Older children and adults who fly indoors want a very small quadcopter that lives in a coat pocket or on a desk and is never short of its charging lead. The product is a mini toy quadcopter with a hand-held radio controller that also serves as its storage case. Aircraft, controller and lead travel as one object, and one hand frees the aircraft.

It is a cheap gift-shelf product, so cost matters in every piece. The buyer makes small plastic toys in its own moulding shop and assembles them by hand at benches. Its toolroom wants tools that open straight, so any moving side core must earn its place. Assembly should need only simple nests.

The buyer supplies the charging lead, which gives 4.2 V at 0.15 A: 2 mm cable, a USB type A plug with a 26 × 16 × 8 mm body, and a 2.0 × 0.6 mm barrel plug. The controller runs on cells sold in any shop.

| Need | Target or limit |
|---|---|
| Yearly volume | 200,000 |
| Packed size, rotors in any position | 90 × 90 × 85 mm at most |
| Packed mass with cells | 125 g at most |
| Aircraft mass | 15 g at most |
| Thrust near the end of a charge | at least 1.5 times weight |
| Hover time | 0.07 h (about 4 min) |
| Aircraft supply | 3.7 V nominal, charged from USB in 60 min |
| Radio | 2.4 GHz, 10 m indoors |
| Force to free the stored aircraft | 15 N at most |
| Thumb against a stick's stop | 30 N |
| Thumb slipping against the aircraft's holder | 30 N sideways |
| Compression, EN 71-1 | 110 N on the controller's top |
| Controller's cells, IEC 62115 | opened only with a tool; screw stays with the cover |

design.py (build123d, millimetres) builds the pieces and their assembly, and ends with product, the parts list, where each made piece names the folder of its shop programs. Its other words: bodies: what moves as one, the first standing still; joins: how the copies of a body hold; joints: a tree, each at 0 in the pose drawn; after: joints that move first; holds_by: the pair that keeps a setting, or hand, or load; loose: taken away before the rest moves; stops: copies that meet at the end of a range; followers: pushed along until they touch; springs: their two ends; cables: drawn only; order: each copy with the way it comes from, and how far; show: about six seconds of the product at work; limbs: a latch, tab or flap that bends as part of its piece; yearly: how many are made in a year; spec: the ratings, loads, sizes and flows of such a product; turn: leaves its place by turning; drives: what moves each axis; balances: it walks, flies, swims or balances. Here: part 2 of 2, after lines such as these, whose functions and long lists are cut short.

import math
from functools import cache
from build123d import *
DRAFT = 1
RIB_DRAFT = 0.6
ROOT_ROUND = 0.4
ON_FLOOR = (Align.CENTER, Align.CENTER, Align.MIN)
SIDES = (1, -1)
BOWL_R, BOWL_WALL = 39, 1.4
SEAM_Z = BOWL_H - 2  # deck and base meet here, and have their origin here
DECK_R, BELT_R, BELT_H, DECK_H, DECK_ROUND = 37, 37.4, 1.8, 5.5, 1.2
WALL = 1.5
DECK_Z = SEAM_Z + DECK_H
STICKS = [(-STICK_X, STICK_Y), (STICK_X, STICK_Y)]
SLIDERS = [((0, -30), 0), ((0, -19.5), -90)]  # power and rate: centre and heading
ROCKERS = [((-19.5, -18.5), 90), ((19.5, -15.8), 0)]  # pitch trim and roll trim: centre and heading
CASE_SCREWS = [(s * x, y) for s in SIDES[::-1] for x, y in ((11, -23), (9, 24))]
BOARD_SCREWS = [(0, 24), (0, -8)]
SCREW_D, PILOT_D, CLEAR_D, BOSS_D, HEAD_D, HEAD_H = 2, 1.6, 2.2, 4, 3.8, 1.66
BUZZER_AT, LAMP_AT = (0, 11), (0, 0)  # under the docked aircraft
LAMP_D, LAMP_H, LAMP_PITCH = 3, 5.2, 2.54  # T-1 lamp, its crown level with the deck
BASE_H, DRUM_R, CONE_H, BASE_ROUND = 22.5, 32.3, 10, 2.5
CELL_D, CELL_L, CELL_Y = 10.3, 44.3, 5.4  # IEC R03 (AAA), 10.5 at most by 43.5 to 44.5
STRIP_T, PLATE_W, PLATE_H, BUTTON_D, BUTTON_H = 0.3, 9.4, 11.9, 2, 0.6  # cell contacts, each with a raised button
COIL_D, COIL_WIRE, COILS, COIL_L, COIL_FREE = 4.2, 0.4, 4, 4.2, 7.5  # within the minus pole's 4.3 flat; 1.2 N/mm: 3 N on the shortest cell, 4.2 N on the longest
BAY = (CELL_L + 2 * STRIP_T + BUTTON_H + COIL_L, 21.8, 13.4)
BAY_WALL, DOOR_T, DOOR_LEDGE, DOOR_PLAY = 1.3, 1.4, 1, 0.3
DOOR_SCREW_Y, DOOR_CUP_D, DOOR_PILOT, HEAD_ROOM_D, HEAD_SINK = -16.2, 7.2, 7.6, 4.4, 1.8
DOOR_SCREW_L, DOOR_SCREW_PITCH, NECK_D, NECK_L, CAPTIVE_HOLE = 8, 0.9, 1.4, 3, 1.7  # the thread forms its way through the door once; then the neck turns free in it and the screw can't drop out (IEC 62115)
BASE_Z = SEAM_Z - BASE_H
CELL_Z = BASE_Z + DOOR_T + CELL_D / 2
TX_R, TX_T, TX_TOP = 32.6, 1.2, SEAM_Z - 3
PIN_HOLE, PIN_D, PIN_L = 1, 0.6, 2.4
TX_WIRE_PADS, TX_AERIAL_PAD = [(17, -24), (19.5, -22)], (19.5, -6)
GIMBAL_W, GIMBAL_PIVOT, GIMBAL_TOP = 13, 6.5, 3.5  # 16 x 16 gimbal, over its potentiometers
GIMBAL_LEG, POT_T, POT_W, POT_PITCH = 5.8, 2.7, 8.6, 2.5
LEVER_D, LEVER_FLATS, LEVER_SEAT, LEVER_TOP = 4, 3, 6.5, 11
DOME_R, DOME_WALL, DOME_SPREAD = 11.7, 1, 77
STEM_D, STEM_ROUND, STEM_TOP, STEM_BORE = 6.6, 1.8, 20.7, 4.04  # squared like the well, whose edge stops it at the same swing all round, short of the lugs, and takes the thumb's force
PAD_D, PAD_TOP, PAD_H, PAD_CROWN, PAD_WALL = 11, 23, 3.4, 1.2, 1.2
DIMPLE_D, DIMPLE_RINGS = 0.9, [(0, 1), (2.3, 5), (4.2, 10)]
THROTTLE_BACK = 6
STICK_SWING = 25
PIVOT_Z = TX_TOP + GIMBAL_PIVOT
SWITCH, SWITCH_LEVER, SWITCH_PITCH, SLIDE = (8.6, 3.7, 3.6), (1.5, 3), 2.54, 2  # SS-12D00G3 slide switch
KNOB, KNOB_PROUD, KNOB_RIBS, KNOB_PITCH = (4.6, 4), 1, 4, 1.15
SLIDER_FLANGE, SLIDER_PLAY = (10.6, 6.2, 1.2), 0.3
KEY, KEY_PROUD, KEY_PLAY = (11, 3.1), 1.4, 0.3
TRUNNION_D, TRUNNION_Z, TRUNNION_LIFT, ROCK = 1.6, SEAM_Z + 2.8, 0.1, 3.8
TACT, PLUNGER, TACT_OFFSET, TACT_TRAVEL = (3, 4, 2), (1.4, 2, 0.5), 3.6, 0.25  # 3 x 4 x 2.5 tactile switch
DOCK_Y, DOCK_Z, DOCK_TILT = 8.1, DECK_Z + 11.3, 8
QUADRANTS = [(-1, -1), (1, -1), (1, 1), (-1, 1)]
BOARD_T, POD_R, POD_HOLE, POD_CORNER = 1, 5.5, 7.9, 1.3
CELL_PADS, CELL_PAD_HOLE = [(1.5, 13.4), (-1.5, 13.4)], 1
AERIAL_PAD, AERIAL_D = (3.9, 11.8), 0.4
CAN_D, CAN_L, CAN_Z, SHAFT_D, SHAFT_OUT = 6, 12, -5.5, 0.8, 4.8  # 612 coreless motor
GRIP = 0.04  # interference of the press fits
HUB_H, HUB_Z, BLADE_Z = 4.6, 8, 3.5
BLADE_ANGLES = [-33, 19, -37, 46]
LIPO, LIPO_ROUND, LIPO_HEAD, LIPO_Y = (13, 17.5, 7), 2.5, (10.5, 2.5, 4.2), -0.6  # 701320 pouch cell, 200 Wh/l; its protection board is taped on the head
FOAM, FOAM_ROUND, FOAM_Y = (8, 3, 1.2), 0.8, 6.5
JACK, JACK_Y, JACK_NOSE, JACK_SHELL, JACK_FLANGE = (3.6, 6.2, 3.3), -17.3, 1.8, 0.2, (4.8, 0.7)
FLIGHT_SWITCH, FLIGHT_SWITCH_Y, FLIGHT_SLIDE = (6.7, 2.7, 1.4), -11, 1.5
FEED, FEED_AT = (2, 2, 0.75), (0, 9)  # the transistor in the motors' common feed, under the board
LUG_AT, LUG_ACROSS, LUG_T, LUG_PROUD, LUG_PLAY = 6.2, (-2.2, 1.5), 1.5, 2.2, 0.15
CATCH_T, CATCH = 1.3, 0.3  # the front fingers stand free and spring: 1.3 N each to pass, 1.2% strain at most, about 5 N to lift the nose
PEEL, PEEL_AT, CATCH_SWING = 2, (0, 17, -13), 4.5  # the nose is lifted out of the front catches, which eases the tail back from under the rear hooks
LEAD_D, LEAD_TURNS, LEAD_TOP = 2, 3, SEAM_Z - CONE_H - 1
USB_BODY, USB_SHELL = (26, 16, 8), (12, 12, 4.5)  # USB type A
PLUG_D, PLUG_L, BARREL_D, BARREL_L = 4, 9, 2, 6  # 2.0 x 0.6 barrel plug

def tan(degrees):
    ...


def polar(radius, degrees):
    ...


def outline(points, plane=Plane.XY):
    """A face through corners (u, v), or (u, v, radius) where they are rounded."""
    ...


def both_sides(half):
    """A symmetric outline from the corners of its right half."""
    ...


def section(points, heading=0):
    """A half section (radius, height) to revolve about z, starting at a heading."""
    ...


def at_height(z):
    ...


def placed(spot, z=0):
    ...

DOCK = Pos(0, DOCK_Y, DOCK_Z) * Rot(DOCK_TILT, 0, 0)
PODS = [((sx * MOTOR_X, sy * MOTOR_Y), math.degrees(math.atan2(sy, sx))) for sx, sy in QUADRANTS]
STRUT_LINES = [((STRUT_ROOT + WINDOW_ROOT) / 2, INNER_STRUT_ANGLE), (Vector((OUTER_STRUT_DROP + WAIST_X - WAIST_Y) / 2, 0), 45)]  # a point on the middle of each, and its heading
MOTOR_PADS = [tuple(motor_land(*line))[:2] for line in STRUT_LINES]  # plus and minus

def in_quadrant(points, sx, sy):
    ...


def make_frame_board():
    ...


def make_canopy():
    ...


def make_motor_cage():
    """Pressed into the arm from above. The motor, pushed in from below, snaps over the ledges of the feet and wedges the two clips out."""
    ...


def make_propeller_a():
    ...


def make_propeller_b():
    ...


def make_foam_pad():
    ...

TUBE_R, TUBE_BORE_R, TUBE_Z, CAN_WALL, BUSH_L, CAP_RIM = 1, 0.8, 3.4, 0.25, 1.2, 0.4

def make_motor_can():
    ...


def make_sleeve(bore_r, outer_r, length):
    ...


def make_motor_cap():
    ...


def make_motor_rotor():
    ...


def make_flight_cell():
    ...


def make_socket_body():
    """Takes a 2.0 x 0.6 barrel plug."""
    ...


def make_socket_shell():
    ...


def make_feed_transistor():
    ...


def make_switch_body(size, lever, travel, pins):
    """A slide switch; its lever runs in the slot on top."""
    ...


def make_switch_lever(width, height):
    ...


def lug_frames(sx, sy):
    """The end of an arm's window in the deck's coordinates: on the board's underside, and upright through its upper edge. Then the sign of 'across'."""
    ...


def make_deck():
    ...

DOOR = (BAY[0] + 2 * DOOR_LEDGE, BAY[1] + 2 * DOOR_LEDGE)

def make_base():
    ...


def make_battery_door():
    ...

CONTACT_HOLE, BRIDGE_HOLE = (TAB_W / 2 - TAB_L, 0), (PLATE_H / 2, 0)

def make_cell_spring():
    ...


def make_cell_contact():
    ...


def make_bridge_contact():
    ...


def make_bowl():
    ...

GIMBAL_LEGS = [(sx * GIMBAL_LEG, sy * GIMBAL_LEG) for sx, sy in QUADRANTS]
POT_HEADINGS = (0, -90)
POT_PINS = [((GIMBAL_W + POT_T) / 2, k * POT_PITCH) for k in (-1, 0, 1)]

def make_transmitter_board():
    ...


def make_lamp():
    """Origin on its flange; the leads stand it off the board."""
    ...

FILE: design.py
# The gimbal has its origin at the pivot: the yoke swings about x in the frame, the lever about y in the yoke.
def make_gimbal_frame():
    with BuildPart() as frame:
        with Locations((0, 0, -GIMBAL_PIVOT)):
            Box(GIMBAL_W, GIMBAL_W, GIMBAL_PIVOT + GIMBAL_TOP, align=ON_FLOOR)
        with Locations((0, 0, 1.5 - GIMBAL_PIVOT)):
            Box(10.4, 10.4, 10, align=ON_FLOOR, mode=Mode.SUBTRACT)
        Cylinder(1, GIMBAL_W, rotation=(0, 90, 0), mode=Mode.SUBTRACT)
        with Locations(*[(x, y, -GIMBAL_PIVOT - PIN_L) for x, y in GIMBAL_LEGS]):
            Cylinder(PIN_HOLE / 2 - 0.1, PIN_L, align=ON_FLOOR)
    return frame.part


def make_gimbal_potentiometer():
    with BuildPart() as pot:
        extrude(outline(both_sides([(POT_W / 2, -GIMBAL_PIVOT), (POT_W / 2, GIMBAL_TOP, 3.5)]), Plane.YZ.offset(GIMBAL_W / 2)), POT_T)
        with Locations(*[(x, y, -GIMBAL_PIVOT - PIN_L) for x, y in POT_PINS]):
            Cylinder(PIN_D / 2, PIN_L, align=ON_FLOOR)
    return pot.part


def make_gimbal_yoke():
    with BuildPart() as yoke:
        Box(10.2, 7.2, 3)
        Cylinder(0.96, GIMBAL_W - 0.2, rotation=(0, 90, 0))
        Box(7.6, 4.6, 3, mode=Mode.SUBTRACT)
        Cylinder(0.95, 7.2, rotation=(90, 0, 0), mode=Mode.SUBTRACT)
    return yoke.part


def make_gimbal_lever():
    with BuildPart() as lever:
        revolve(section([(0, 0), (LEVER_D / 2, 0), (LEVER_D / 2, LEVER_TOP - 0.3), (LEVER_D / 2 - 0.3, LEVER_TOP), (0, LEVER_TOP)]), Axis.Z)
        Cylinder(LEVER_D / 2 + 0.1, LEVER_D + 0.4, rotation=(90, 0, 0))
        Cylinder(0.91, 7, rotation=(90, 0, 0))
        with Locations((0, 0, LEVER_SEAT)), GridLocations(0, LEVER_FLATS + 1, 1, 2):
            Box(LEVER_D, 1, LEVER_TOP, align=ON_FLOOR, mode=Mode.SUBTRACT)
    return lever.part


def dome_shell(outer, inner):
    with BuildSketch(Plane.XZ) as face:
        Circle(outer)
        if inner:
            Circle(inner, mode=Mode.SUBTRACT)
        with Locations((0, DOME_R * math.cos(math.radians(DOME_SPREAD)))):
            Rectangle(DOME_R, DOME_R, align=Align.MIN, mode=Mode.INTERSECT)
    return face.sketch


STEM_WAIST = LEVER_TOP - 0.3


def stem_bore(z, play=0):
    """A point of the stem's bore, which widens both ways from its waist."""
    return STEM_BORE / 2 + abs(z - STEM_WAIST) * tan(RIB_DRAFT) - play, z


def make_stick_dome():
    """Covers the well as the stick swings, and is captive under it."""
    with BuildPart() as dome:
        revolve(dome_shell(DOME_R, DOME_R - DOME_WALL), Axis.Z)
        root = DOME_R - DOME_WALL
        revolve(section([(0, LEVER_SEAT), (STEM_D / 2 - 0.1, LEVER_SEAT), (STEM_D / 2, root), (0, root)]), Axis.Z)
        for z, draft in ((root, 0), (STEM_TOP, (STEM_TOP - root) * tan(DRAFT))):
            with BuildSketch(at_height(z)):
                RectangleRounded(STEM_D - 2 * draft, STEM_D - 2 * draft, STEM_ROUND - draft)
        loft()
        fillet([edge for edge in dome.edges() if edge.center().Z > DOME_R - 2 * DOME_WALL and any(abs((edge @ 0.5).length - r) + abs((edge @ 0).length - r) < 0.01 for r in (DOME_R, DOME_R - DOME_WALL))], ROOT_ROUND)
        r, flat = STEM_BORE / 2, (LEVER_FLATS - GRIP) / 2
        revolve(section([(0, LEVER_SEAT), stem_bore(LEVER_SEAT), stem_bore(STEM_WAIST), stem_bore(STEM_TOP - 0.3), stem_bore(STEM_TOP, -0.2), (0, STEM_TOP)]), Axis.Z, mode=Mode.SUBTRACT)
        # Two lands in the bore grip the lever's flats and stop on their shoulders.
        for s in SIDES:
            land = [(flat + 0.2, LEVER_SEAT), (r + 0.3, LEVER_SEAT), (r + 0.3, STEM_WAIST), (flat, STEM_WAIST), (flat, LEVER_SEAT + 0.4)]
            extrude(outline([(s * y, z) for y, z in land], Plane.YZ), 1.6, both=True)
    return dome.part


PAD_BALL = ((PAD_D / 2) ** 2 + PAD_CROWN**2) / (2 * PAD_CROWN)
PAD_SKIRT_Z = PAD_TOP - PAD_H


def make_thumb_pad():
    def crown(r):
        return PAD_TOP - PAD_BALL + math.sqrt(PAD_BALL**2 - r**2)

    edge = PAD_D / 2 - 0.1
    with BuildPart() as pad:
        with BuildSketch(Plane.XZ) as face:
            with BuildLine():
                Polyline((0, PAD_TOP), (0, PAD_SKIRT_Z), (PAD_D / 2, PAD_SKIRT_Z), (edge, crown(edge)))
                RadiusArc((edge, crown(edge)), (0, PAD_TOP), -PAD_BALL)
            make_face()
            fillet(face.vertices().sort_by_distance((edge, crown(edge), 0))[0], 0.8)
        revolve(axis=Axis.Z)
        inner = PAD_D / 2 - PAD_WALL
        play, end = 0.04, STEM_TOP - 4
        revolve(section([(0, end), stem_bore(end, 0.3), stem_bore(end + 0.4, play), stem_bore(STEM_TOP, play), (0, STEM_TOP)]), Axis.Z)
        revolve(section([stem_bore(PAD_SKIRT_Z, play), (inner, PAD_SKIRT_Z), (inner - 0.1, STEM_TOP, ROOT_ROUND), (*stem_bore(STEM_TOP, play), ROOT_ROUND / 2)]), Axis.Z, mode=Mode.SUBTRACT)
        revolve(section([(0, end), (0.9, end), (0.8, STEM_TOP + 0.5, ROOT_ROUND), (0, STEM_TOP + 0.5)]), Axis.Z, mode=Mode.SUBTRACT)
        for radius, count in DIMPLE_RINGS:
            with Locations((0, 0, crown(radius) - 0.55)), PolarLocations(radius, count, 90):
                Cone(DIMPLE_D / 2 - 0.1, DIMPLE_D / 2 + 0.1, 1, align=ON_FLOOR, mode=Mode.SUBTRACT)
    return pad.part


KEY_TOP = DECK_Z + KEY_PROUD - TRUNNION_Z
KEY_BELLY = -1


def make_trim_rocker():
    """Origin on its trunnions. It floats on the two tactile switches, pivots on its middle post, and has no stop but the switch that it presses."""
    leg, post = TX_TOP + TACT[2] + PLUNGER[2] - TRUNNION_Z, TX_TOP - TRUNNION_Z + 0.05
    with BuildPart() as rocker:
        with BuildSketch():
            SlotOverall(*KEY)
        extrude(amount=KEY_TOP, taper=DRAFT)
        fillet(rocker.edges().group_by(Axis.Z)[-1], 0.6)
        with BuildSketch():
            SlotOverall(*KEY)
        extrude(amount=KEY_BELLY)
        with Locations((0, 0, KEY_TOP + 12 - 0.35)):
            Cylinder(12, KEY[1], rotation=(90, 0, 0), mode=Mode.SUBTRACT)
        Cylinder(TRUNNION_D / 2, KEY[1] + 2 * KEY_PLAY + 2, rotation=(90, 0, 0))
        with BuildSketch(at_height(KEY_BELLY)):
            with GridLocations(TACT_OFFSET + 0.1, 0, 2, 1):
                Rectangle(TACT_OFFSET - 1.7, 1)
        extrude(amount=KEY_TOP - KEY_BELLY - 1.5, taper=DRAFT, mode=Mode.SUBTRACT)
        with BuildSketch(at_height(KEY_BELLY)):
            with GridLocations(2 * TACT_OFFSET, 0, 2, 1):
                Rectangle(1.4, 2)
        extrude(amount=leg - KEY_BELLY, taper=DRAFT)
        with BuildSketch(at_height(KEY_BELLY)):
            Rectangle(1.4, 2.2)
        extrude(amount=post - KEY_BELLY, taper=DRAFT)
        fillet(rocker.edges().group_by(Axis.Z)[0].filter_by(Axis.Y), 0.5)
    return rocker.part


SLIDER_SEAT = TX_TOP + SWITCH[2] + 0.05
FLANGE_TOP = DECK_Z - WALL - SLIDER_PLAY - SLIDER_SEAT


def make_slider():
    """Origin at its foot, which rides on the switch and is pressed on its lever."""
    top, socket = DECK_Z + KNOB_PROUD - SLIDER_SEAT, SWITCH_LEVER[0] - GRIP
    with BuildPart() as slider:
        with BuildSketch(at_height(FLANGE_TOP)):
            RectangleRounded(*SLIDER_FLANGE[:2], 0.8)
        extrude(amount=-SLIDER_FLANGE[2])
        with BuildSketch(at_height(FLANGE_TOP)):
            RectangleRounded(*KNOB, 0.3)
        extrude(amount=top - FLANGE_TOP, taper=DRAFT)
        for k in range(1, KNOB_RIBS):
            x = (k - KNOB_RIBS / 2) * KNOB_PITCH
            extrude(outline([(x - 0.35, top), (x, top - 0.35), (x + 0.35, top)], Plane.XZ), KNOB[1], both=True, mode=Mode.SUBTRACT)
        with BuildSketch():
            RectangleRounded(socket + 2.2, socket + 2.2, 0.5)
        extrude(amount=FLANGE_TOP - SLIDER_FLANGE[2], taper=-DRAFT)
        fillet([edge for face in slider.faces().filter_by(Axis.Z) for ring in face.inner_wires() for edge in ring.edges()], ROOT_ROUND / 2)
        with BuildSketch():
            Rectangle(socket, socket)
        extrude(amount=SWITCH_LEVER[1], mode=Mode.SUBTRACT)
        with BuildSketch(at_height(SWITCH_LEVER[1])):
            Rectangle(socket, socket)
        extrude(amount=top - 1.6 - SWITCH_LEVER[1], taper=5, mode=Mode.SUBTRACT)
        chamfer(slider.faces().sort_by(Axis.Z)[0].inner_wires()[0].edges(), 0.3)
    return slider.part


def make_tactile_body():
    with BuildPart() as body:
        Box(*TACT, align=ON_FLOOR)
        with Locations((0, 0, TACT[2] - 1.2)):
            Box(PLUNGER[0] + 0.1, PLUNGER[1] + 0.1, 1.2, align=ON_FLOOR, mode=Mode.SUBTRACT)
        with Locations((0, 0, TACT[2] - 1.2 - TACT_TRAVEL)):
            Box(PLUNGER[0] + 0.8, PLUNGER[1] + 0.8, 0.6 + TACT_TRAVEL, align=ON_FLOOR, mode=Mode.SUBTRACT)
        Box(0.8, TACT[1] + 1.2, 0.2, align=ON_FLOOR)
    return body.part


def make_tactile_plunger():
    with BuildPart() as plunger:
        with Locations((0, 0, TACT[2] - 1.2)):
            Box(PLUNGER[0], PLUNGER[1], PLUNGER[2] + 1.2, align=ON_FLOOR)
            Box(PLUNGER[0] + 0.7, PLUNGER[1] + 0.7, 0.6, align=ON_FLOOR)
    return plunger.part


def make_screw(length, necked=False):
    shank = [(SCREW_D / 2, -NECK_L), (NECK_D / 2, -NECK_L), (NECK_D / 2, 0)] if necked else [(SCREW_D / 2, 0)]
    with BuildPart() as screw:
        revolve(section([(0, -length), (0.2, -length), (SCREW_D / 2, 0.8 * SCREW_D - length), *shank, (HEAD_D / 2, 0), (HEAD_D / 2, HEAD_H, 0.8), (0, HEAD_H)]), Axis.Z)
        with Locations((0, 0, HEAD_H)), PolarLocations(0, 2, angular_range=180):
            Box(2, 0.45, 1.8, mode=Mode.SUBTRACT)
    return screw.part


def make_aaa_cell():
    r, shoulder = CELL_D / 2, CELL_L - 1.2
    with BuildPart() as cell:
        revolve(section([(0, 0), (r, 0, 0.5), (r, shoulder, 0.5), (1.85, shoulder), (1.85, CELL_L), (0, CELL_L)]), Axis.Z)
    return cell.part


def make_usb_housing():
    with BuildPart() as housing:
        Box(*USB_BODY, align=ON_FLOOR)
        fillet(housing.edges(), 2)
    return housing.part


def make_usb_shell():
    with BuildPart() as shell:
        with Locations(((USB_BODY[0] + USB_SHELL[0]) / 2, 0, USB_BODY[2] / 2)):
            Box(*USB_SHELL)
            with Locations((2, 0, 0.9)):
                Box(USB_SHELL[0] - 4, USB_SHELL[1] - 0.6, 2, mode=Mode.SUBTRACT)
    return shell.part


def make_barrel_plug():
    with BuildPart() as plug:
        grip = [(0, 0), (0, LEAD_D / 2 + 0.3), (2, PLUG_D / 2), (PLUG_L, PLUG_D / 2, 0.5), (PLUG_L, BARREL_D / 2), (PLUG_L + BARREL_L, BARREL_D / 2), (PLUG_L + BARREL_L, 0.3), (PLUG_L, 0.3), (PLUG_L, 0)]
        revolve(outline(grip), Axis.X)
    return plug.part


# ================================================================ Places

POD_PLACES = [DOCK * placed(pod) for pod in PODS]
MOTOR_PLACES = [pod * Pos(0, 0, CAN_Z) for pod in POD_PLACES]
PROPELLER_PLACES = [DOCK * placed((centre, angle), HUB_Z) for (centre, _), angle in zip(PODS, BLADE_ANGLES)]
SOCKET_PLACE = DOCK * Pos(0, JACK_Y, BOARD_T)
FLIGHT_SWITCH_PLACE = DOCK * Pos(0, FLIGHT_SWITCH_Y, 0) * Rot(0, 180, 0)
GIMBAL_PLACES = [Pos(x, y, PIVOT_Z) for x, y in STICKS]
STICK_PLACES = [GIMBAL_PLACES[0] * Rot(THROTTLE_BACK, 0, 0), GIMBAL_PLACES[1]]
TACT_PLACES = [placed(rocker, TX_TOP) * Pos(s * TACT_OFFSET, 0) for rocker in ROCKERS for s in SIDES]
CONTACT_PLACES = [Location(Plane((s * BAY[0] / 2, y, BASE_Z + BAY[2]), x_dir=(0, 0, -1), z_dir=(-s, 0, 0))) for s, y in ((1, CELL_Y), (1, -CELL_Y), (-1, 0))]
SPRING_PLACES = [Pos(-s * (BAY[0] / 2 - STRIP_T), s * CELL_Y, CELL_Z) * Rot(0, s * 90, 0) for s in SIDES]
USB_PLACE = Pos(-2, -3, BOWL_WALL) * Rot(0, 0, 180)
PLUG_PLACE = Pos(-17, -18.5, BOWL_WALL + PLUG_D / 2) * Rot(0, 0, -25)
UPWARD = Rot(180, 0, 0)

if __name__ == "__main__":
    cage, can, motor_cap, rotor = make_motor_cage(), make_motor_can(), make_motor_cap(), make_motor_rotor()
    magnet, bush = make_sleeve(TUBE_R, 2.1, 7.4), make_sleeve(SHAFT_D / 2 + 0.02, TUBE_BORE_R, BUSH_L)
    propeller_a, propeller_b, foam = make_propeller_a(), make_propeller_b(), make_foam_pad()
    gimbal, pot, yoke, lever = make_gimbal_frame(), make_gimbal_potentiometer(), make_gimbal_yoke(), make_gimbal_lever()
    dome, thumb_pad, rocker, slider = make_stick_dome(), make_thumb_pad(), make_trim_rocker(), make_slider()
    switch, switch_lever = make_switch_body(SWITCH, SWITCH_LEVER[0], SLIDE, 3), make_switch_lever(*SWITCH_LEVER)
    tactile, plunger, contact, cell = make_tactile_body(), make_tactile_plunger(), make_cell_contact(), make_aaa_cell()
    short_screw, long_screw, spring = make_screw(6), make_screw(8), make_cell_spring()
    assembly = Compound(children=[
        Pos(0, 0, 0) * make_bowl(),  # Bowl-1
        Pos(0, 0, SEAM_Z) * make_deck(),  # Deck-1
        Pos(0, 0, SEAM_Z) * make_base(),  # Base-1
        Pos(0, 0, BASE_Z) * make_battery_door(),  # Battery door-1
        *[place * contact for place in CONTACT_PLACES[:2]],  # Cell contact
        CONTACT_PLACES[2] * make_bridge_contact(),  # Bridge contact-1
        *[place * spring for place in SPRING_PLACES],  # Cell spring
        *[place * Pos(0, 0, COIL_L) * cell for place in SPRING_PLACES],  # AAA cell
        Pos(0, 0, TX_TOP - TX_T) * make_transmitter_board(),  # Transmitter board-1
        *[Pos(x, y, TX_TOP - TX_T) * UPWARD * short_screw for x, y in BOARD_SCREWS],  # Board screw
        *[Pos(x, y, TX_TOP - TX_T - BAY_WALL) * UPWARD * long_screw for x, y in CASE_SCREWS],  # Case screw
        Pos(0, DOOR_SCREW_Y, BASE_Z + HEAD_SINK + 0.2) * UPWARD * make_screw(DOOR_SCREW_L, necked=True),  # Door screw-1
        Pos(*LAMP_AT, DECK_Z - LAMP_H) * make_lamp(),  # Status lamp-1
        GIMBAL_PLACES[0] * gimbal,  # Throttle gimbal frame-1
        *[GIMBAL_PLACES[0] * Rot(0, 0, heading) * pot for heading in POT_HEADINGS],  # Throttle gimbal potentiometer
        STICK_PLACES[0] * yoke,  # Throttle gimbal yoke-1
        STICK_PLACES[0] * lever,  # Throttle gimbal lever-1
        GIMBAL_PLACES[1] * gimbal,  # Gimbal frame-1
        *[GIMBAL_PLACES[1] * Rot(0, 0, heading) * pot for heading in POT_HEADINGS],  # Gimbal potentiometer
        STICK_PLACES[1] * yoke,  # Gimbal yoke-1
        STICK_PLACES[1] * lever,  # Gimbal lever-1
        *[place * dome for place in STICK_PLACES],  # Stick dome
        *[place * thumb_pad for place in STICK_PLACES],  # Thumb pad
        *[placed(spot, TX_TOP) * switch for spot in SLIDERS],  # Slide switch
        *[placed(spot, TX_TOP + SWITCH[2]) * Pos(-SLIDE / 2, 0) * switch_lever for spot in SLIDERS],  # Slide switch lever
        *[placed(spot, SLIDER_SEAT) * Pos(-SLIDE / 2, 0) * slider for spot in SLIDERS],  # Slider
        *[place * tactile for place in TACT_PLACES],  # Tactile switch
        *[place * plunger for place in TACT_PLACES],  # Tactile plunger
        *[placed(spot, TRUNNION_Z) * rocker for spot in ROCKERS],  # Trim rocker
        USB_PLACE * make_usb_housing(),  # Charger housing-1
        USB_PLACE * make_usb_shell(),  # Charger USB shell-1
        PLUG_PLACE * make_barrel_plug(),  # Charging plug-1
        DOCK * make_frame_board(),  # Frame board-1
        DOCK * make_canopy(),  # Canopy-1
        *[place * cage for place in POD_PLACES],  # Motor cage
        *[place * can for place in MOTOR_PLACES],  # Motor can
        *[place * Pos(0, 0, TUBE_Z) * magnet for place in MOTOR_PLACES],  # Motor magnet
        *[place * Pos(0, 0, z) * bush for place in MOTOR_PLACES for z in (TUBE_Z, CAN_L - BUSH_L)],  # Motor bush
        *[place * motor_cap for place in MOTOR_PLACES],  # Motor brush cap
        *[place * rotor for place in MOTOR_PLACES],  # Motor rotor
        PROPELLER_PLACES[0] * propeller_b,  # Red propeller B-1
        PROPELLER_PLACES[1] * propeller_a,  # Red propeller A-1
        PROPELLER_PLACES[2] * propeller_b,  # White propeller B-1
        PROPELLER_PLACES[3] * propeller_a,  # White propeller A-1
        *[DOCK * Pos(0, LIPO_Y + s * FOAM_Y, BOARD_T) * foam for s in SIDES],  # Foam pad
        DOCK * Pos(0, LIPO_Y, BOARD_T + FOAM[2]) * make_flight_cell(),  # Flight cell-1
        SOCKET_PLACE * make_socket_body(),  # Charging socket-1
        SOCKET_PLACE * make_socket_shell(),  # Charging socket shell-1
        FLIGHT_SWITCH_PLACE * make_switch_body(FLIGHT_SWITCH, 1.2, FLIGHT_SLIDE, 0),  # Flight switch-1
        FLIGHT_SWITCH_PLACE * Pos(-FLIGHT_SLIDE / 2, 0, FLIGHT_SWITCH[2]) * make_switch_lever(1.2, 1.5),  # Flight switch lever-1
        DOCK * Pos(*FEED_AT) * UPWARD * make_feed_transistor(),  # Feed transistor-1
    ])


# ================================================================ Product

def point(place, x=0, y=0, z=0):
    return [round(v, 3) for v in (place * Pos(x, y, z)).position]


def way(place, x=0, y=0, z=0):
    return [round(v, 4) for v in ((place * Pos(x, y, z)).position - place.position).normalized()]


def copies(name, count):
    return [f"{name}-{k}" for k in range(1, count + 1)]


def wire(d, colour, body, place, stations):
    return {"d": d, "finish": f"{colour} plastic", "through": [[body, point(place, *at), way(place, *heading)] for at, heading in stations]}


def motor_lead(k, plus):
    """From the brush cap out between the feet, and up to its land under a strut."""
    (sx, sy), ((x, y), _), lead = QUADRANTS[k], PODS[k], 0 if plus else 1
    pad, along = (Vector(*in_quadrant([tuple(p)[:2]], sx, sy)[0]) for p in (MOTOR_PADS[lead], polar(-1, STRUT_LINES[lead][1])))
    out = Vector(-sx, sy).normalized() * (1 if plus else -1)
    centre, up = Vector(x, y), Vector(0, 0, 1)
    stations = [(centre + out * 1.2 + up * CAN_Z, -up), (centre + out * 2.6 + up * (CAN_Z - 1.1), out), (centre + out * 4.5 + along * 0.6 + up * (CAN_Z + 0.6), up + along * 0.4),
                (pad - along * 2.2 + out * 0.4 + up * -1.1, along + up * 0.8), (pad + up * -0.2, along)]
    return wire(0.4, (("white", "black"), ("red", "blue"))[k % 2][lead], "aircraft", DOCK, stations)


def cell_lead(pad, colour):
    x, y = pad
    return wire(0.9, colour, "aircraft", DOCK, [((x, LIPO_Y + LIPO[1] / 2 + LIPO_HEAD[1], 4.3), (0, 1, 0)), ((x, y, 1.6), (0, 0, -1)), ((x, y, 0), (0, 0, -1))])


def battery_wire(y, pad, colour):
    """From a contact's tab, over the roof of the bay, and up into the board."""
    tab, low = (BAY[0] / 2 - STRIP_T, y, BASE_Z + BAY[2] - CONTACT_HOLE[0]), BASE_Z + BAY[2] + BAY_WALL + 0.8
    stations = [(tab, (-1, 0, 0)), ((pad[0] + 1, y - 4, low), (0, -1, 0)), ((pad[0] + 0.5, -15, low - 0.3), (0, -1, -0.2)), ((pad[0], pad[1] + 3, low - 2.3), (0, -1, 0)), ((*pad, TX_TOP - 3.3), (0, 0, 1)), ((*pad, TX_TOP), (0, 0, 1))]
    return wire(0.9, colour, "case", Pos(), stations)


def charging_lead():
    """Wound round the base, with both plugs lying in the bowl."""
    inner, pitch, start = DRUM_R + LEAD_D / 2, LEAD_D, 150

    def round_base(radius, angle, z, climb=0):
        return polar(radius, angle) + Vector(0, 0, z), polar(1, angle + 90) + Vector(0, 0, climb)

    rise = [(point(USB_PLACE, -USB_BODY[0] / 2, 0, USB_BODY[2] / 2), way(USB_PLACE, x=-1)), round_base(29, 15, 9, 0.3), round_base(inner + 1, 45, 18, 0.5), round_base(inner + pitch, 75, LEAD_TOP - 6, 0.4), round_base(inner + pitch, 110, LEAD_TOP - 0.5)]
    coil = [round_base(inner, start + 30 * k, LEAD_TOP - pitch * k / 12) for k in range(12 * LEAD_TURNS - 2)]
    fall = [round_base(inner, start - 60, BASE_Z + 4.5, -0.15), round_base(inner, start - 30, BASE_Z + 1, -0.4), round_base(29, start + 10, 12, -0.5), round_base(25, start + 45, BOWL_WALL + 3, -0.1), (point(PLUG_PLACE), way(PLUG_PLACE, x=1))]
    return wire(LEAD_D, "#f0b428", "case", Pos(), rise + coil + fall)


RED, WHITE = "#f5190f plastic", "#f6f2f2 plastic"
MOTOR = "coreless motor 6 x 12, 3.7 V, 2.4 ohm, 0.65 A at 50000 rpm under load, 1.55 A stalled"
GIMBALS = {"Throttle gimbal": "joystick gimbal 16 x 16, 2 x 10 k, 4 mm lever, throttle type: friction on the yoke, centring spring on the lever",
           "Gimbal": "joystick gimbal 16 x 16, 2 x 10 k, 4 mm lever, centring springs on both axes"}
GIMBAL_PARTS = {"frame": ("zinc steel", 2), "potentiometer": ("green plastic", 0.4), "yoke": ("white plastic", 0.2), "lever": ("black plastic", 0.2)}
SLIDE_SWITCH = "slide switch SS-12D00G3, 0.3 A"
TACTILE = "tactile switch 3 x 4 x 2.5, 1.6 N"
SMALL_SWITCH = "slide switch MSS-12C01, 0.3 A"
SOCKET = "DC socket 2.0 x 0.6, 0.5 A, through-hole"
CHARGER = "USB charging lead 5 V, 4.2 V 0.15 A out"
ROTORS = ["front right rotor", "front left rotor", "rear left rotor", "rear right rotor"]  # as the aircraft faces
PROPELLERS = ["Red propeller B-1", "Red propeller A-1", "White propeller B-1", "White propeller A-1"]
SPIN = [1, -1, 1, -1]
STICK_AXES = [("throttle", "yaw"), ("pitch", "roll")]
SLIDER_NAMES, ROCKER_NAMES = ["power", "rate"], ["pitch trim", "roll trim"]
STATORS = [[f"Motor can-{k}", f"Motor magnet-{k}", f"Motor bush-{2 * k - 1}", f"Motor bush-{2 * k}", f"Motor brush cap-{k}"] for k in range(1, 5)]
GIMBAL_CASES = [[f"{unit} frame-1", *copies(f"{unit} potentiometer", 2)] for unit in GIMBALS]
SPRING_PLATES = ["Bridge contact-1", "Cell contact-2"]
UP, DOWN, AIR_UP, AIR_DOWN = [0, 0, 1], [0, 0, -1], way(DOCK, z=1), way(DOCK, z=-1)


CATCHES = {"front right catch": -1, "front left catch": 1}
UNCLIPPED = {"flight.turn": -PEEL, **dict.fromkeys(CATCHES, CATCH_SWING)}


def catch_limb(name, sx):
    """A front finger of the dock, from where it stands clear of the mound."""
    _, upright, side = lug_frames(sx, -1)
    corners = [upright.from_local_coords((u, side * v * 1.1)) for u in (-CATCH_T - 0.4, CATCH + 0.1) for v in LUG_ACROSS]
    root = upright.from_local_coords((-LUG_PLAY - CATCH_T / 2, 0))
    box = [[round(end(c.X for c in corners), 2), round(end(c.Y for c in corners), 2), z] for end, z in ((min, DECK_H + 2.2), (max, round(upright.origin.Z + 2, 2)))]
    return {"name": name, "of": "Deck-1", "box": box, "at": point(Pos(root.X, root.Y, DECK_Z + 2.2)), "axis": way(Pos(), -1, -sx), "range": [0, CATCH_SWING]}


def spun(turns):
    return {name: 360 * turns * hand for name, hand in zip(ROTORS, SPIN)}


product = {
    "name": "Nano quadcopter with transmitter case",
    "yearly": 200000,
    "pieces": {
        "Bowl": {"folder": "bowl", "material": "ABS", "finish": "clear"},  # transparent grade
        "Deck": {"folder": "deck", "material": "ABS", "finish": WHITE},
        "Base": {"folder": "base", "material": "ABS", "finish": WHITE},
        "Battery door": {"folder": "battery_door", "material": "ABS", "finish": WHITE},
        "Cell contact": {"folder": "cell_contact", "material": "steel DC01", "finish": "nickel"},
        "Bridge contact": {"folder": "bridge_contact", "material": "steel DC01", "finish": "nickel"},
        "Cell spring": {"folder": "cell_spring", "material": "spring steel", "finish": "nickel"},
        "Transmitter board": {"folder": "transmitter_board", "material": "FR4", "finish": "green plastic"},
        "Stick dome": {"folder": "stick_dome", "material": "ABS", "finish": WHITE},
        "Thumb pad": {"folder": "thumb_pad", "material": "ABS", "finish": WHITE},
        "Slider": {"folder": "slider", "material": "ABS", "finish": WHITE},
        "Trim rocker": {"folder": "trim_rocker", "material": "ABS", "finish": WHITE},
        "Frame board": {"folder": "frame_board", "material": "FR4", "finish": "#e81810 plastic"},
        "Canopy": {"folder": "canopy", "material": "PP", "finish": RED},
        "Motor cage": {"folder": "motor_cage", "material": "PP", "finish": RED},
        "Red propeller A": {"folder": "propeller_a", "material": "PA6", "finish": RED},
        "White propeller A": {"folder": "propeller_a", "material": "PA6", "finish": WHITE},
        "Red propeller B": {"folder": "propeller_b", "material": "PA6", "finish": RED},
        "White propeller B": {"folder": "propeller_b", "material": "PA6", "finish": WHITE},
        "Foam pad": {"folder": "foam_pad", "material": "foam", "finish": "black foam"},
        "AAA cell": {"bought": "CELL AAA", "grams": 11.5},
        "Board screw": {"bought": "TAPPING 2x6"},
        "Door screw": {"bought": "captive pan-head screw for plastics 2 x 8, necked to 1.4 over 3", "finish": "zinc steel", "material": "steel", "grams": 0.25,
                       "threads": [{"male": True, "d": SCREW_D, "pitch": -DOOR_SCREW_PITCH, "from": [0, 0, -NECK_L], "to": [0, 0, -DOOR_SCREW_L]}]},
        "Case screw": {"bought": "TAPPING 2x8"},
        **{f"{unit} {part}": {"bought": name, "finish": finish, "grams": grams} for unit, name in GIMBALS.items() for part, (finish, grams) in GIMBAL_PARTS.items()},
        "Status lamp": {"bought": "red LED 3 mm, 2 V 20 mA", "finish": "red plastic", "grams": 0.1},
        "Slide switch": {"bought": SLIDE_SWITCH, "finish": "nickel", "grams": 0.3},
        "Slide switch lever": {"bought": SLIDE_SWITCH, "finish": "black plastic", "grams": 0.02},
        "Tactile switch": {"bought": TACTILE, "finish": "white plastic", "grams": 0.05},
        "Tactile plunger": {"bought": TACTILE, "finish": "black plastic", "grams": 0.01},
        "Charger housing": {"bought": CHARGER, "finish": "#f0b428 plastic", "grams": 3},
        "Charger USB shell": {"bought": CHARGER, "finish": "nickel", "grams": 1.5},
        "Charging plug": {"bought": "barrel plug 2.0 x 0.6 on the charging lead", "finish": "black plastic", "grams": 0.4},
        "Motor can": {"bought": MOTOR, "finish": "nickel", "material": "steel", "grams": 0.5},
        "Motor magnet": {"bought": MOTOR, "finish": "dark grey paint", "grams": 0.52},
        "Motor bush": {"bought": MOTOR, "finish": "bronze", "grams": 0.01},
        "Motor brush cap": {"bought": MOTOR, "finish": "white plastic", "grams": 0.04},
        "Motor rotor": {"bought": MOTOR, "finish": "copper", "grams": 0.24},
        "Flight cell": {"bought": "lithium polymer cell 701320, 3.7 V 100 mAh 25C, 50C burst, with protection board that trips at 6 A", "finish": "aluminium", "grams": 3},
        "Charging socket": {"bought": SOCKET, "finish": "black plastic", "grams": 0.1},
        "Charging socket shell": {"bought": SOCKET, "finish": "nickel", "grams": 0.08},
        "Flight switch": {"bought": SMALL_SWITCH, "finish": "nickel", "grams": 0.06},
        "Flight switch lever": {"bought": SMALL_SWITCH, "finish": "black plastic", "grams": 0.01},
        "Feed transistor": {"bought": "P-channel MOSFET 2 x 2, 20 V 5 A, 0.03 ohm at 2.5 V on its gate", "finish": "black plastic", "grams": 0.01},
    },
    "bodies": {
        "case": ["Bowl-1", "Deck-1", "Base-1"],
        "aircraft": ["Frame board-1", "Canopy-1", *copies("Motor cage", 4), *sum(STATORS, []), *copies("Foam pad", 2), "Flight cell-1", "Charging socket-1", "Charging socket shell-1", "Flight switch-1", "Feed transistor-1"],
        **{name: [f"Motor rotor-{k + 1}", PROPELLERS[k]] for k, name in enumerate(ROTORS)},
        "flight switch": ["Flight switch lever-1"],
        **{f"{fore} yoke": [f"{unit} yoke-1"] for unit, (fore, _) in zip(GIMBALS, STICK_AXES)},
        **{f"{fore} stick": [f"{unit} lever-1", f"Stick dome-{k}", f"Thumb pad-{k}"] for k, (unit, (fore, _)) in enumerate(zip(GIMBALS, STICK_AXES), 1)},
        **{f"{name} slider": [f"Slide switch lever-{k}", f"Slider-{k}"] for k, name in enumerate(SLIDER_NAMES, 1)},
        **{f"{name} rocker": [f"Trim rocker-{k}"] for k, name in enumerate(ROCKER_NAMES, 1)},
        **{f"plunger {k}": [f"Tactile plunger-{k}"] for k in range(1, 5)},
    },
    "joins": [
        ["Deck-1", "Bowl-1", "snap"],
        *[[name, "Base-1", "press"] for name in (*copies("Cell contact", 2), "Bridge contact-1")],
        *[[name, "Transmitter board-1", "solder"] for name in (*sum(GIMBAL_CASES, []), *copies("Slide switch", 2), *copies("Tactile switch", 4), "Status lamp-1")],
        *[[spring, plate, "solder"] for spring, plate in zip(copies("Cell spring", 2), SPRING_PLATES)],
        *[[f"Stick dome-{k}", f"{unit} lever-1", "press"] for k, unit in enumerate(GIMBALS, 1)],
        *[[f"Slider-{k}", f"Slide switch lever-{k}", "press"] for k in (1, 2)],
        *[[f"Stick dome-{k}", f"Thumb pad-{k}", "glue"] for k in (1, 2)],  # solvent cement, so that a child can't pull it off; the pad passes through the well
        ["Charger housing-1", "Bowl-1", "rests"],
        ["Charging plug-1", "Bowl-1", "rests"],
        ["Canopy-1", "Frame board-1", "snap"],
        *[[name, "Frame board-1", how] for name in copies("Motor cage", 4) for how in ("press", "snap")],
        *[[f"Motor {part}-{k}", f"Motor cage-{k}", how] for k in range(1, 5) for part, how in (("can", "press"), ("brush cap", "snap"))],
        *[[name, f"Motor rotor-{k}", "press"] for k, name in enumerate(PROPELLERS, 1)],
        *[[pad, other, "glue"] for pad in copies("Foam pad", 2) for other in ("Frame board-1", "Flight cell-1")],  # the foam is self-adhesive on both faces
        *[[name, "Frame board-1", "solder"] for name in ("Charging socket-1", "Charging socket shell-1", "Flight switch-1", "Feed transistor-1")],
    ],
    "joints": [
        {"name": "flight", "type": "turn-slide", "on": "case", "moves": "aircraft", "at": point(DOCK, *PEEL_AT), "axis": UP, "about": [1, 0, 0], "range": {"slide": [0, 60], "turn": [-35, 5]}, "loose": True, "after": {**UNCLIPPED, "flight.slide": 40}},
        *[{"name": name, "type": "hinge", "on": "aircraft", "moves": name, "at": point(place, z=CAN_L / 2), "axis": AIR_UP} for name, place in zip(ROTORS, MOTOR_PLACES)],
        {"name": "flight switch", "type": "slide", "on": "aircraft", "moves": "flight switch", "at": point(FLIGHT_SWITCH_PLACE), "axis": way(FLIGHT_SWITCH_PLACE, x=1), "range": [0, FLIGHT_SLIDE]},
        # Each stick swings its whole range on either axis; the well ends the diagonals at about 18 degrees on both
        *[{"name": fore, "type": "hinge", "on": "case", "moves": f"{fore} yoke", "at": point(place), "axis": [-1, 0, 0], "range": [back - STICK_SWING, back + STICK_SWING], "after": {"flight.slide": 40}, "holds_by": hold}
          for (fore, _), place, back, hold in zip(STICK_AXES, STICK_PLACES, (THROTTLE_BACK, 0), (["Throttle gimbal yoke-1", "Throttle gimbal frame-1"], "hand"))],
        *[{"name": side, "type": "hinge", "on": f"{fore} yoke", "moves": f"{fore} stick", "at": point(place), "axis": way(place, y=1), "range": [-STICK_SWING, STICK_SWING], "after": {"flight.slide": 40}, "holds_by": "hand"}
          for (fore, side), place in zip(STICK_AXES, STICK_PLACES)],
        *[{"name": name, "type": "slide", "on": "case", "moves": f"{name} slider", "at": point(placed(spot, SLIDER_SEAT)), "axis": way(placed(spot), x=1), "range": [0, SLIDE]} for name, spot in zip(SLIDER_NAMES, SLIDERS)],
        *[{"name": name, "type": "hinge", "on": "case", "moves": f"{name} rocker", "at": point(placed(spot, TRUNNION_Z)), "axis": way(placed(spot), y=1), "range": [-ROCK, ROCK], "after": {"flight.slide": 40}} for name, spot in zip(ROCKER_NAMES, ROCKERS)],
        *[{"name": f"plunger {k}", "type": "slide", "on": "case", "moves": f"plunger {k}", "at": point(place, z=TACT[2]), "axis": UP, "range": [-TACT_TRAVEL, 0]} for k, place in enumerate(TACT_PLACES, 1)],
    ],
    "limbs": [catch_limb(name, sx) for name, sx in CATCHES.items()],
    "stops": [{"joint": joint, "at": back + s * STICK_SWING, "between": [f"Stick dome-{k}", "Deck-1"]}
              for k, axes in enumerate(STICK_AXES, 1) for joint in axes for back in [THROTTLE_BACK if joint == "throttle" else 0] for s in SIDES],
    "springs": [{"copy": f"Cell spring-{k}", "from": ["case", point(place)], "to": ["case", point(place, z=COIL_L)]} for k, place in enumerate(SPRING_PLACES, 1)],
    "followers": [{"joint": f"plunger {k}", "between": [f"Tactile plunger-{k}", f"Trim rocker-{(k + 1) // 2}"], "toward": 1} for k in range(1, 5)],

    # A motor gives 0.42 mN m/A beyond its idle 0.05 A. With 3.7 V at its leads it turns its propeller at 50000 rpm and the peak torque, on 0.65 A, and lifts about 7.5 g.
    # Behind the cell's 0.23 ohm and the feed transistor's 0.03 ohm the four reach 44000 rpm on 2.1 A and lift 23.4 g (20.4 g at 3.4 V); the 12.5 g aircraft hovers at about 32000 rpm, 0.1 mN m and 1.2 A in all.
    "drives": [{"joint": name, "by": [f"Motor can-{k}", f"Motor rotor-{k}"], "rated": 0.00015, "peak": 0.00025, "speed": 50000 * 6} for k, name in enumerate(ROTORS, 1)],
    "balances": True,  # it flies
    # Aircraft rails: VBAT from the flight cell's two leads, 3.7 V, 2.5 A lasting and 5 A in bursts; +3V0 from the XC6206 behind the flight switch, 3.0 V 0.03 A; CHARGE from the charging lead, 4.2 V 0.15 A.
    # Motors: on VBAT through the feed transistor, 0.65 A each at full speed and 1.55 A stalled; all four stalled draw 4.3 A from the cell, and the copper is laid for 6.2 A. Each has a CSD17313Q2 low-side MOSFET (5 A) on a timer output, a flywheel diode, 0.68 mm tracks along its arm and two leads. They have no brakes or encoders.
    # Lamps: the front and the rear pair each hang on a port pin, and so does the transmitter's; they blink for pairing and for a low cell.
    # Sensors: the MPU-6050 (I2C), the radio (SPI, with its aerial wire) and the dividers of the cell and of each motor's switched lead (ADC) are on the frame board and need no cable.
    # Stop: the flight switch carries only the regulator's and the charger's current; when it opens, the gate pull-downs stop all four motors and the feed transistor cuts their supply. Its gate is pulled up to VBAT, and goes low only while a port pin keeps pulsing a diode pump.
    # Transmitter rail: two AAA cells, 3 V 0.03 A, by the red and black wires through a 0.2 A resettable fuse, the power slider and a reverse-blocking MOSFET. The four potentiometers (ADC), the four trim switches and the rate switch (port pins) are soldered to its board.
    "cables": [
        *[motor_lead(k, plus) for k in range(4) for plus in (True, False)],
        *[cell_lead(pad, colour) for pad, colour in zip(CELL_PADS, ("red", "black"))],
        battery_wire(CELL_Y, TX_WIRE_PADS[0], "red"),
        battery_wire(-CELL_Y, TX_WIRE_PADS[1], "black"),
        charging_lead(),
        wire(AERIAL_D, "black", "aircraft", DOCK, [((*AERIAL_PAD, BOARD_T), (0, 0, 1)), ((5.1, 10.8, 2), (1, -1, 0)), ((6.1, 8, 1.9), (0, -1, 0)), ((6.1, -9, 1.9), (0, -1, 0)), ((4.6, -12, 1.9), (-1, -0.4, 0)), ((0, -12.3, 1.9), (-1, 0, 0))]),
        wire(0.8, "black", "case", Pos(*TX_AERIAL_PAD, TX_TOP), [((0, 0, 0), (0, 0, 1)), ((3, 0, 2.6), (1, 0, 0)), ((10.5, -3, 2), (0, -1, 0)), ((7, -13.5, 2), (-0.6, -1, 0)), ((2.5, -18.5, 2), (-1, -0.9, 0))]),
    ],
    "order": [
        {"group": "aircraft", "steps": [
            {"put": ["Frame board-1"]},
            {"put": ["Feed transistor-1"], "from": AIR_DOWN, "travel": 8},  # the populated board comes with it
            {"put": ["Charging socket-1", "Charging socket shell-1"], "from": AIR_UP, "travel": 8},
            {"put": ["Flight switch-1", "Flight switch lever-1"], "from": AIR_DOWN, "travel": 8},
            {"put": copies("Motor cage", 4), "from": AIR_UP, "travel": 14},
            *[{"put": [*stator, f"Motor rotor-{k}"], "from": AIR_DOWN, "travel": 22} for k, stator in enumerate(STATORS, 1)],
            {"put": copies("Foam pad", 2), "from": AIR_UP, "travel": 12},
            {"put": ["Flight cell-1"], "from": AIR_UP, "travel": 14},
            {"put": ["Canopy-1"], "from": AIR_UP, "travel": 16},
            {"put": PROPELLERS, "from": AIR_UP, "travel": 8},
        ]},
        {"group": "works", "steps": [
            {"put": ["Transmitter board-1"]},
            *[{"put": [f"Tactile switch-{k}", f"Tactile plunger-{k}"], "from": UP, "travel": 8} for k in range(1, 5)],
            *[{"put": [f"Slide switch-{k}", f"Slide switch lever-{k}"], "from": UP, "travel": 10} for k in (1, 2)],
            {"put": copies("Slider", 2), "from": UP, "travel": 8},
            {"put": ["Status lamp-1"], "from": UP, "travel": 10},
            *[{"put": [*case, f"{unit} yoke-1", f"{unit} lever-1"], "from": UP, "travel": 14} for unit, case in zip(GIMBALS, GIMBAL_CASES)],
            *[{"put": [f"{name}-{k}"], "from": way(place, z=1), "travel": 16} for name in ("Stick dome", "Thumb pad") for k, place in enumerate(STICK_PLACES, 1)],
        ]},
        *[{"group": f"sprung contact {k}", "steps": [{"put": [plate]}, {"put": [f"Cell spring-{k}"], "from": way(place, z=1), "travel": 6}]} for k, (plate, place) in enumerate(zip(SPRING_PLATES, SPRING_PLACES), 1)],
        {"group": "lower case", "steps": [
            {"put": ["Base-1"]},
            *[{"put": [name], "from": DOWN, "travel": 18} for name in ("Cell contact-1", "@sprung contact 1", "@sprung contact 2")],
        ]},
        {"group": "transmitter", "steps": [
            {"put": ["Deck-1"]},
            {"put": copies("Trim rocker", 2), "from": DOWN, "travel": 16},  # the deck lies upside down
            {"put": ["@works"], "from": DOWN, "travel": 32},
            {"put": copies("Board screw", 2), "from": DOWN, "travel": 12},
            {"put": ["@lower case"], "from": DOWN, "travel": 16},
            {"put": copies("Case screw", 4), "from": DOWN, "travel": 26},
            {"put": copies("AAA cell", 2), "from": DOWN, "travel": 16},
            {"put": ["Battery door-1"], "turn": {"at": [0, DOOR[1] / 2, BASE_Z + DOOR_T], "axis": [1, 0, 0], "angle": 12}, "path": [[0, -2.5, -0.5], [0, 0, -10]]},
            {"put": ["Door screw-1"], "from": DOWN, "travel": 12},
        ]},
        {"put": ["Bowl-1"]},
        # The lead is wound round the base by hand, and its two ends go into the bowl with the transmitter
        {"put": ["Charger housing-1", "Charger USB shell-1"], "from": UP, "travel": 45},
        {"put": ["Charging plug-1"], "from": UP, "travel": 45},
        {"put": ["@transmitter"], "from": UP, "travel": 30},
        {"put": ["@aircraft"], "turn": {"at": point(DOCK, *PEEL_AT), "axis": [1, 0, 0], "angle": -PEEL}, "path": [[0, 0, 30]]},
    ],
    "show": [
        {"move": {"power": SLIDE, "flight switch": FLIGHT_SLIDE}, "seconds": 0.4},
        {"move": UNCLIPPED, "seconds": 0.3},
        {"move": {"flight.slide": 14}, "seconds": 0.4},
        {"move": {**spun(2), **dict.fromkeys(CATCHES, 0), "throttle": 8, "flight.slide": 22, "flight.turn": -DOCK_TILT}, "seconds": 0.6},
        {"move": {**spun(7), "throttle": 28, "flight.slide": 50}, "seconds": 1},
        {"move": {**spun(11), "throttle": 15, "pitch": -18, "roll": 15, "flight.turn": -30}, "seconds": 0.8},
        {"move": {**spun(15), "pitch": 15, "roll": 0, "yaw": 15, "flight.turn": 5}, "seconds": 0.9},
        {"move": {**spun(19), "throttle": 0, "pitch": 0, "yaw": 0, "flight.slide": 30, "flight.turn": -DOCK_TILT}, "seconds": 0.7},
        {"move": {**spun(21), **UNCLIPPED, "flight.slide": 14}, "seconds": 0.5},
        {"move": {"flight.slide": 0}, "seconds": 0.4},
        {"move": dict.fromkeys(UNCLIPPED, 0), "seconds": 0.3},
    ],
    "spec": {
        "grams": 100,  # an estimate: 12 g aircraft, 60 g transmitter and bowl, 23 g of cells, 5 g lead
        "volts": 3.7,
        "run_hours": 0.07,
        "loads": [
            {"on": "Thumb pad-2", "newtons": 30, "way": [1, 0, 0], "at": point(STICK_PLACES[1], z=PAD_TOP - 1)},  # a thumb against the stop
            {"on": "Deck-1", "newtons": 30, "way": [1, 1, 0], "at": point(POD_PLACES[2], x=-LUG_AT, z=BOARD_T)},  # a thumb that slips against a lug
            {"on": "Deck-1", "newtons": 110, "way": DOWN, "at": [0, -12, DECK_Z]},  # EN 71-1 compression
        ],
    },
}
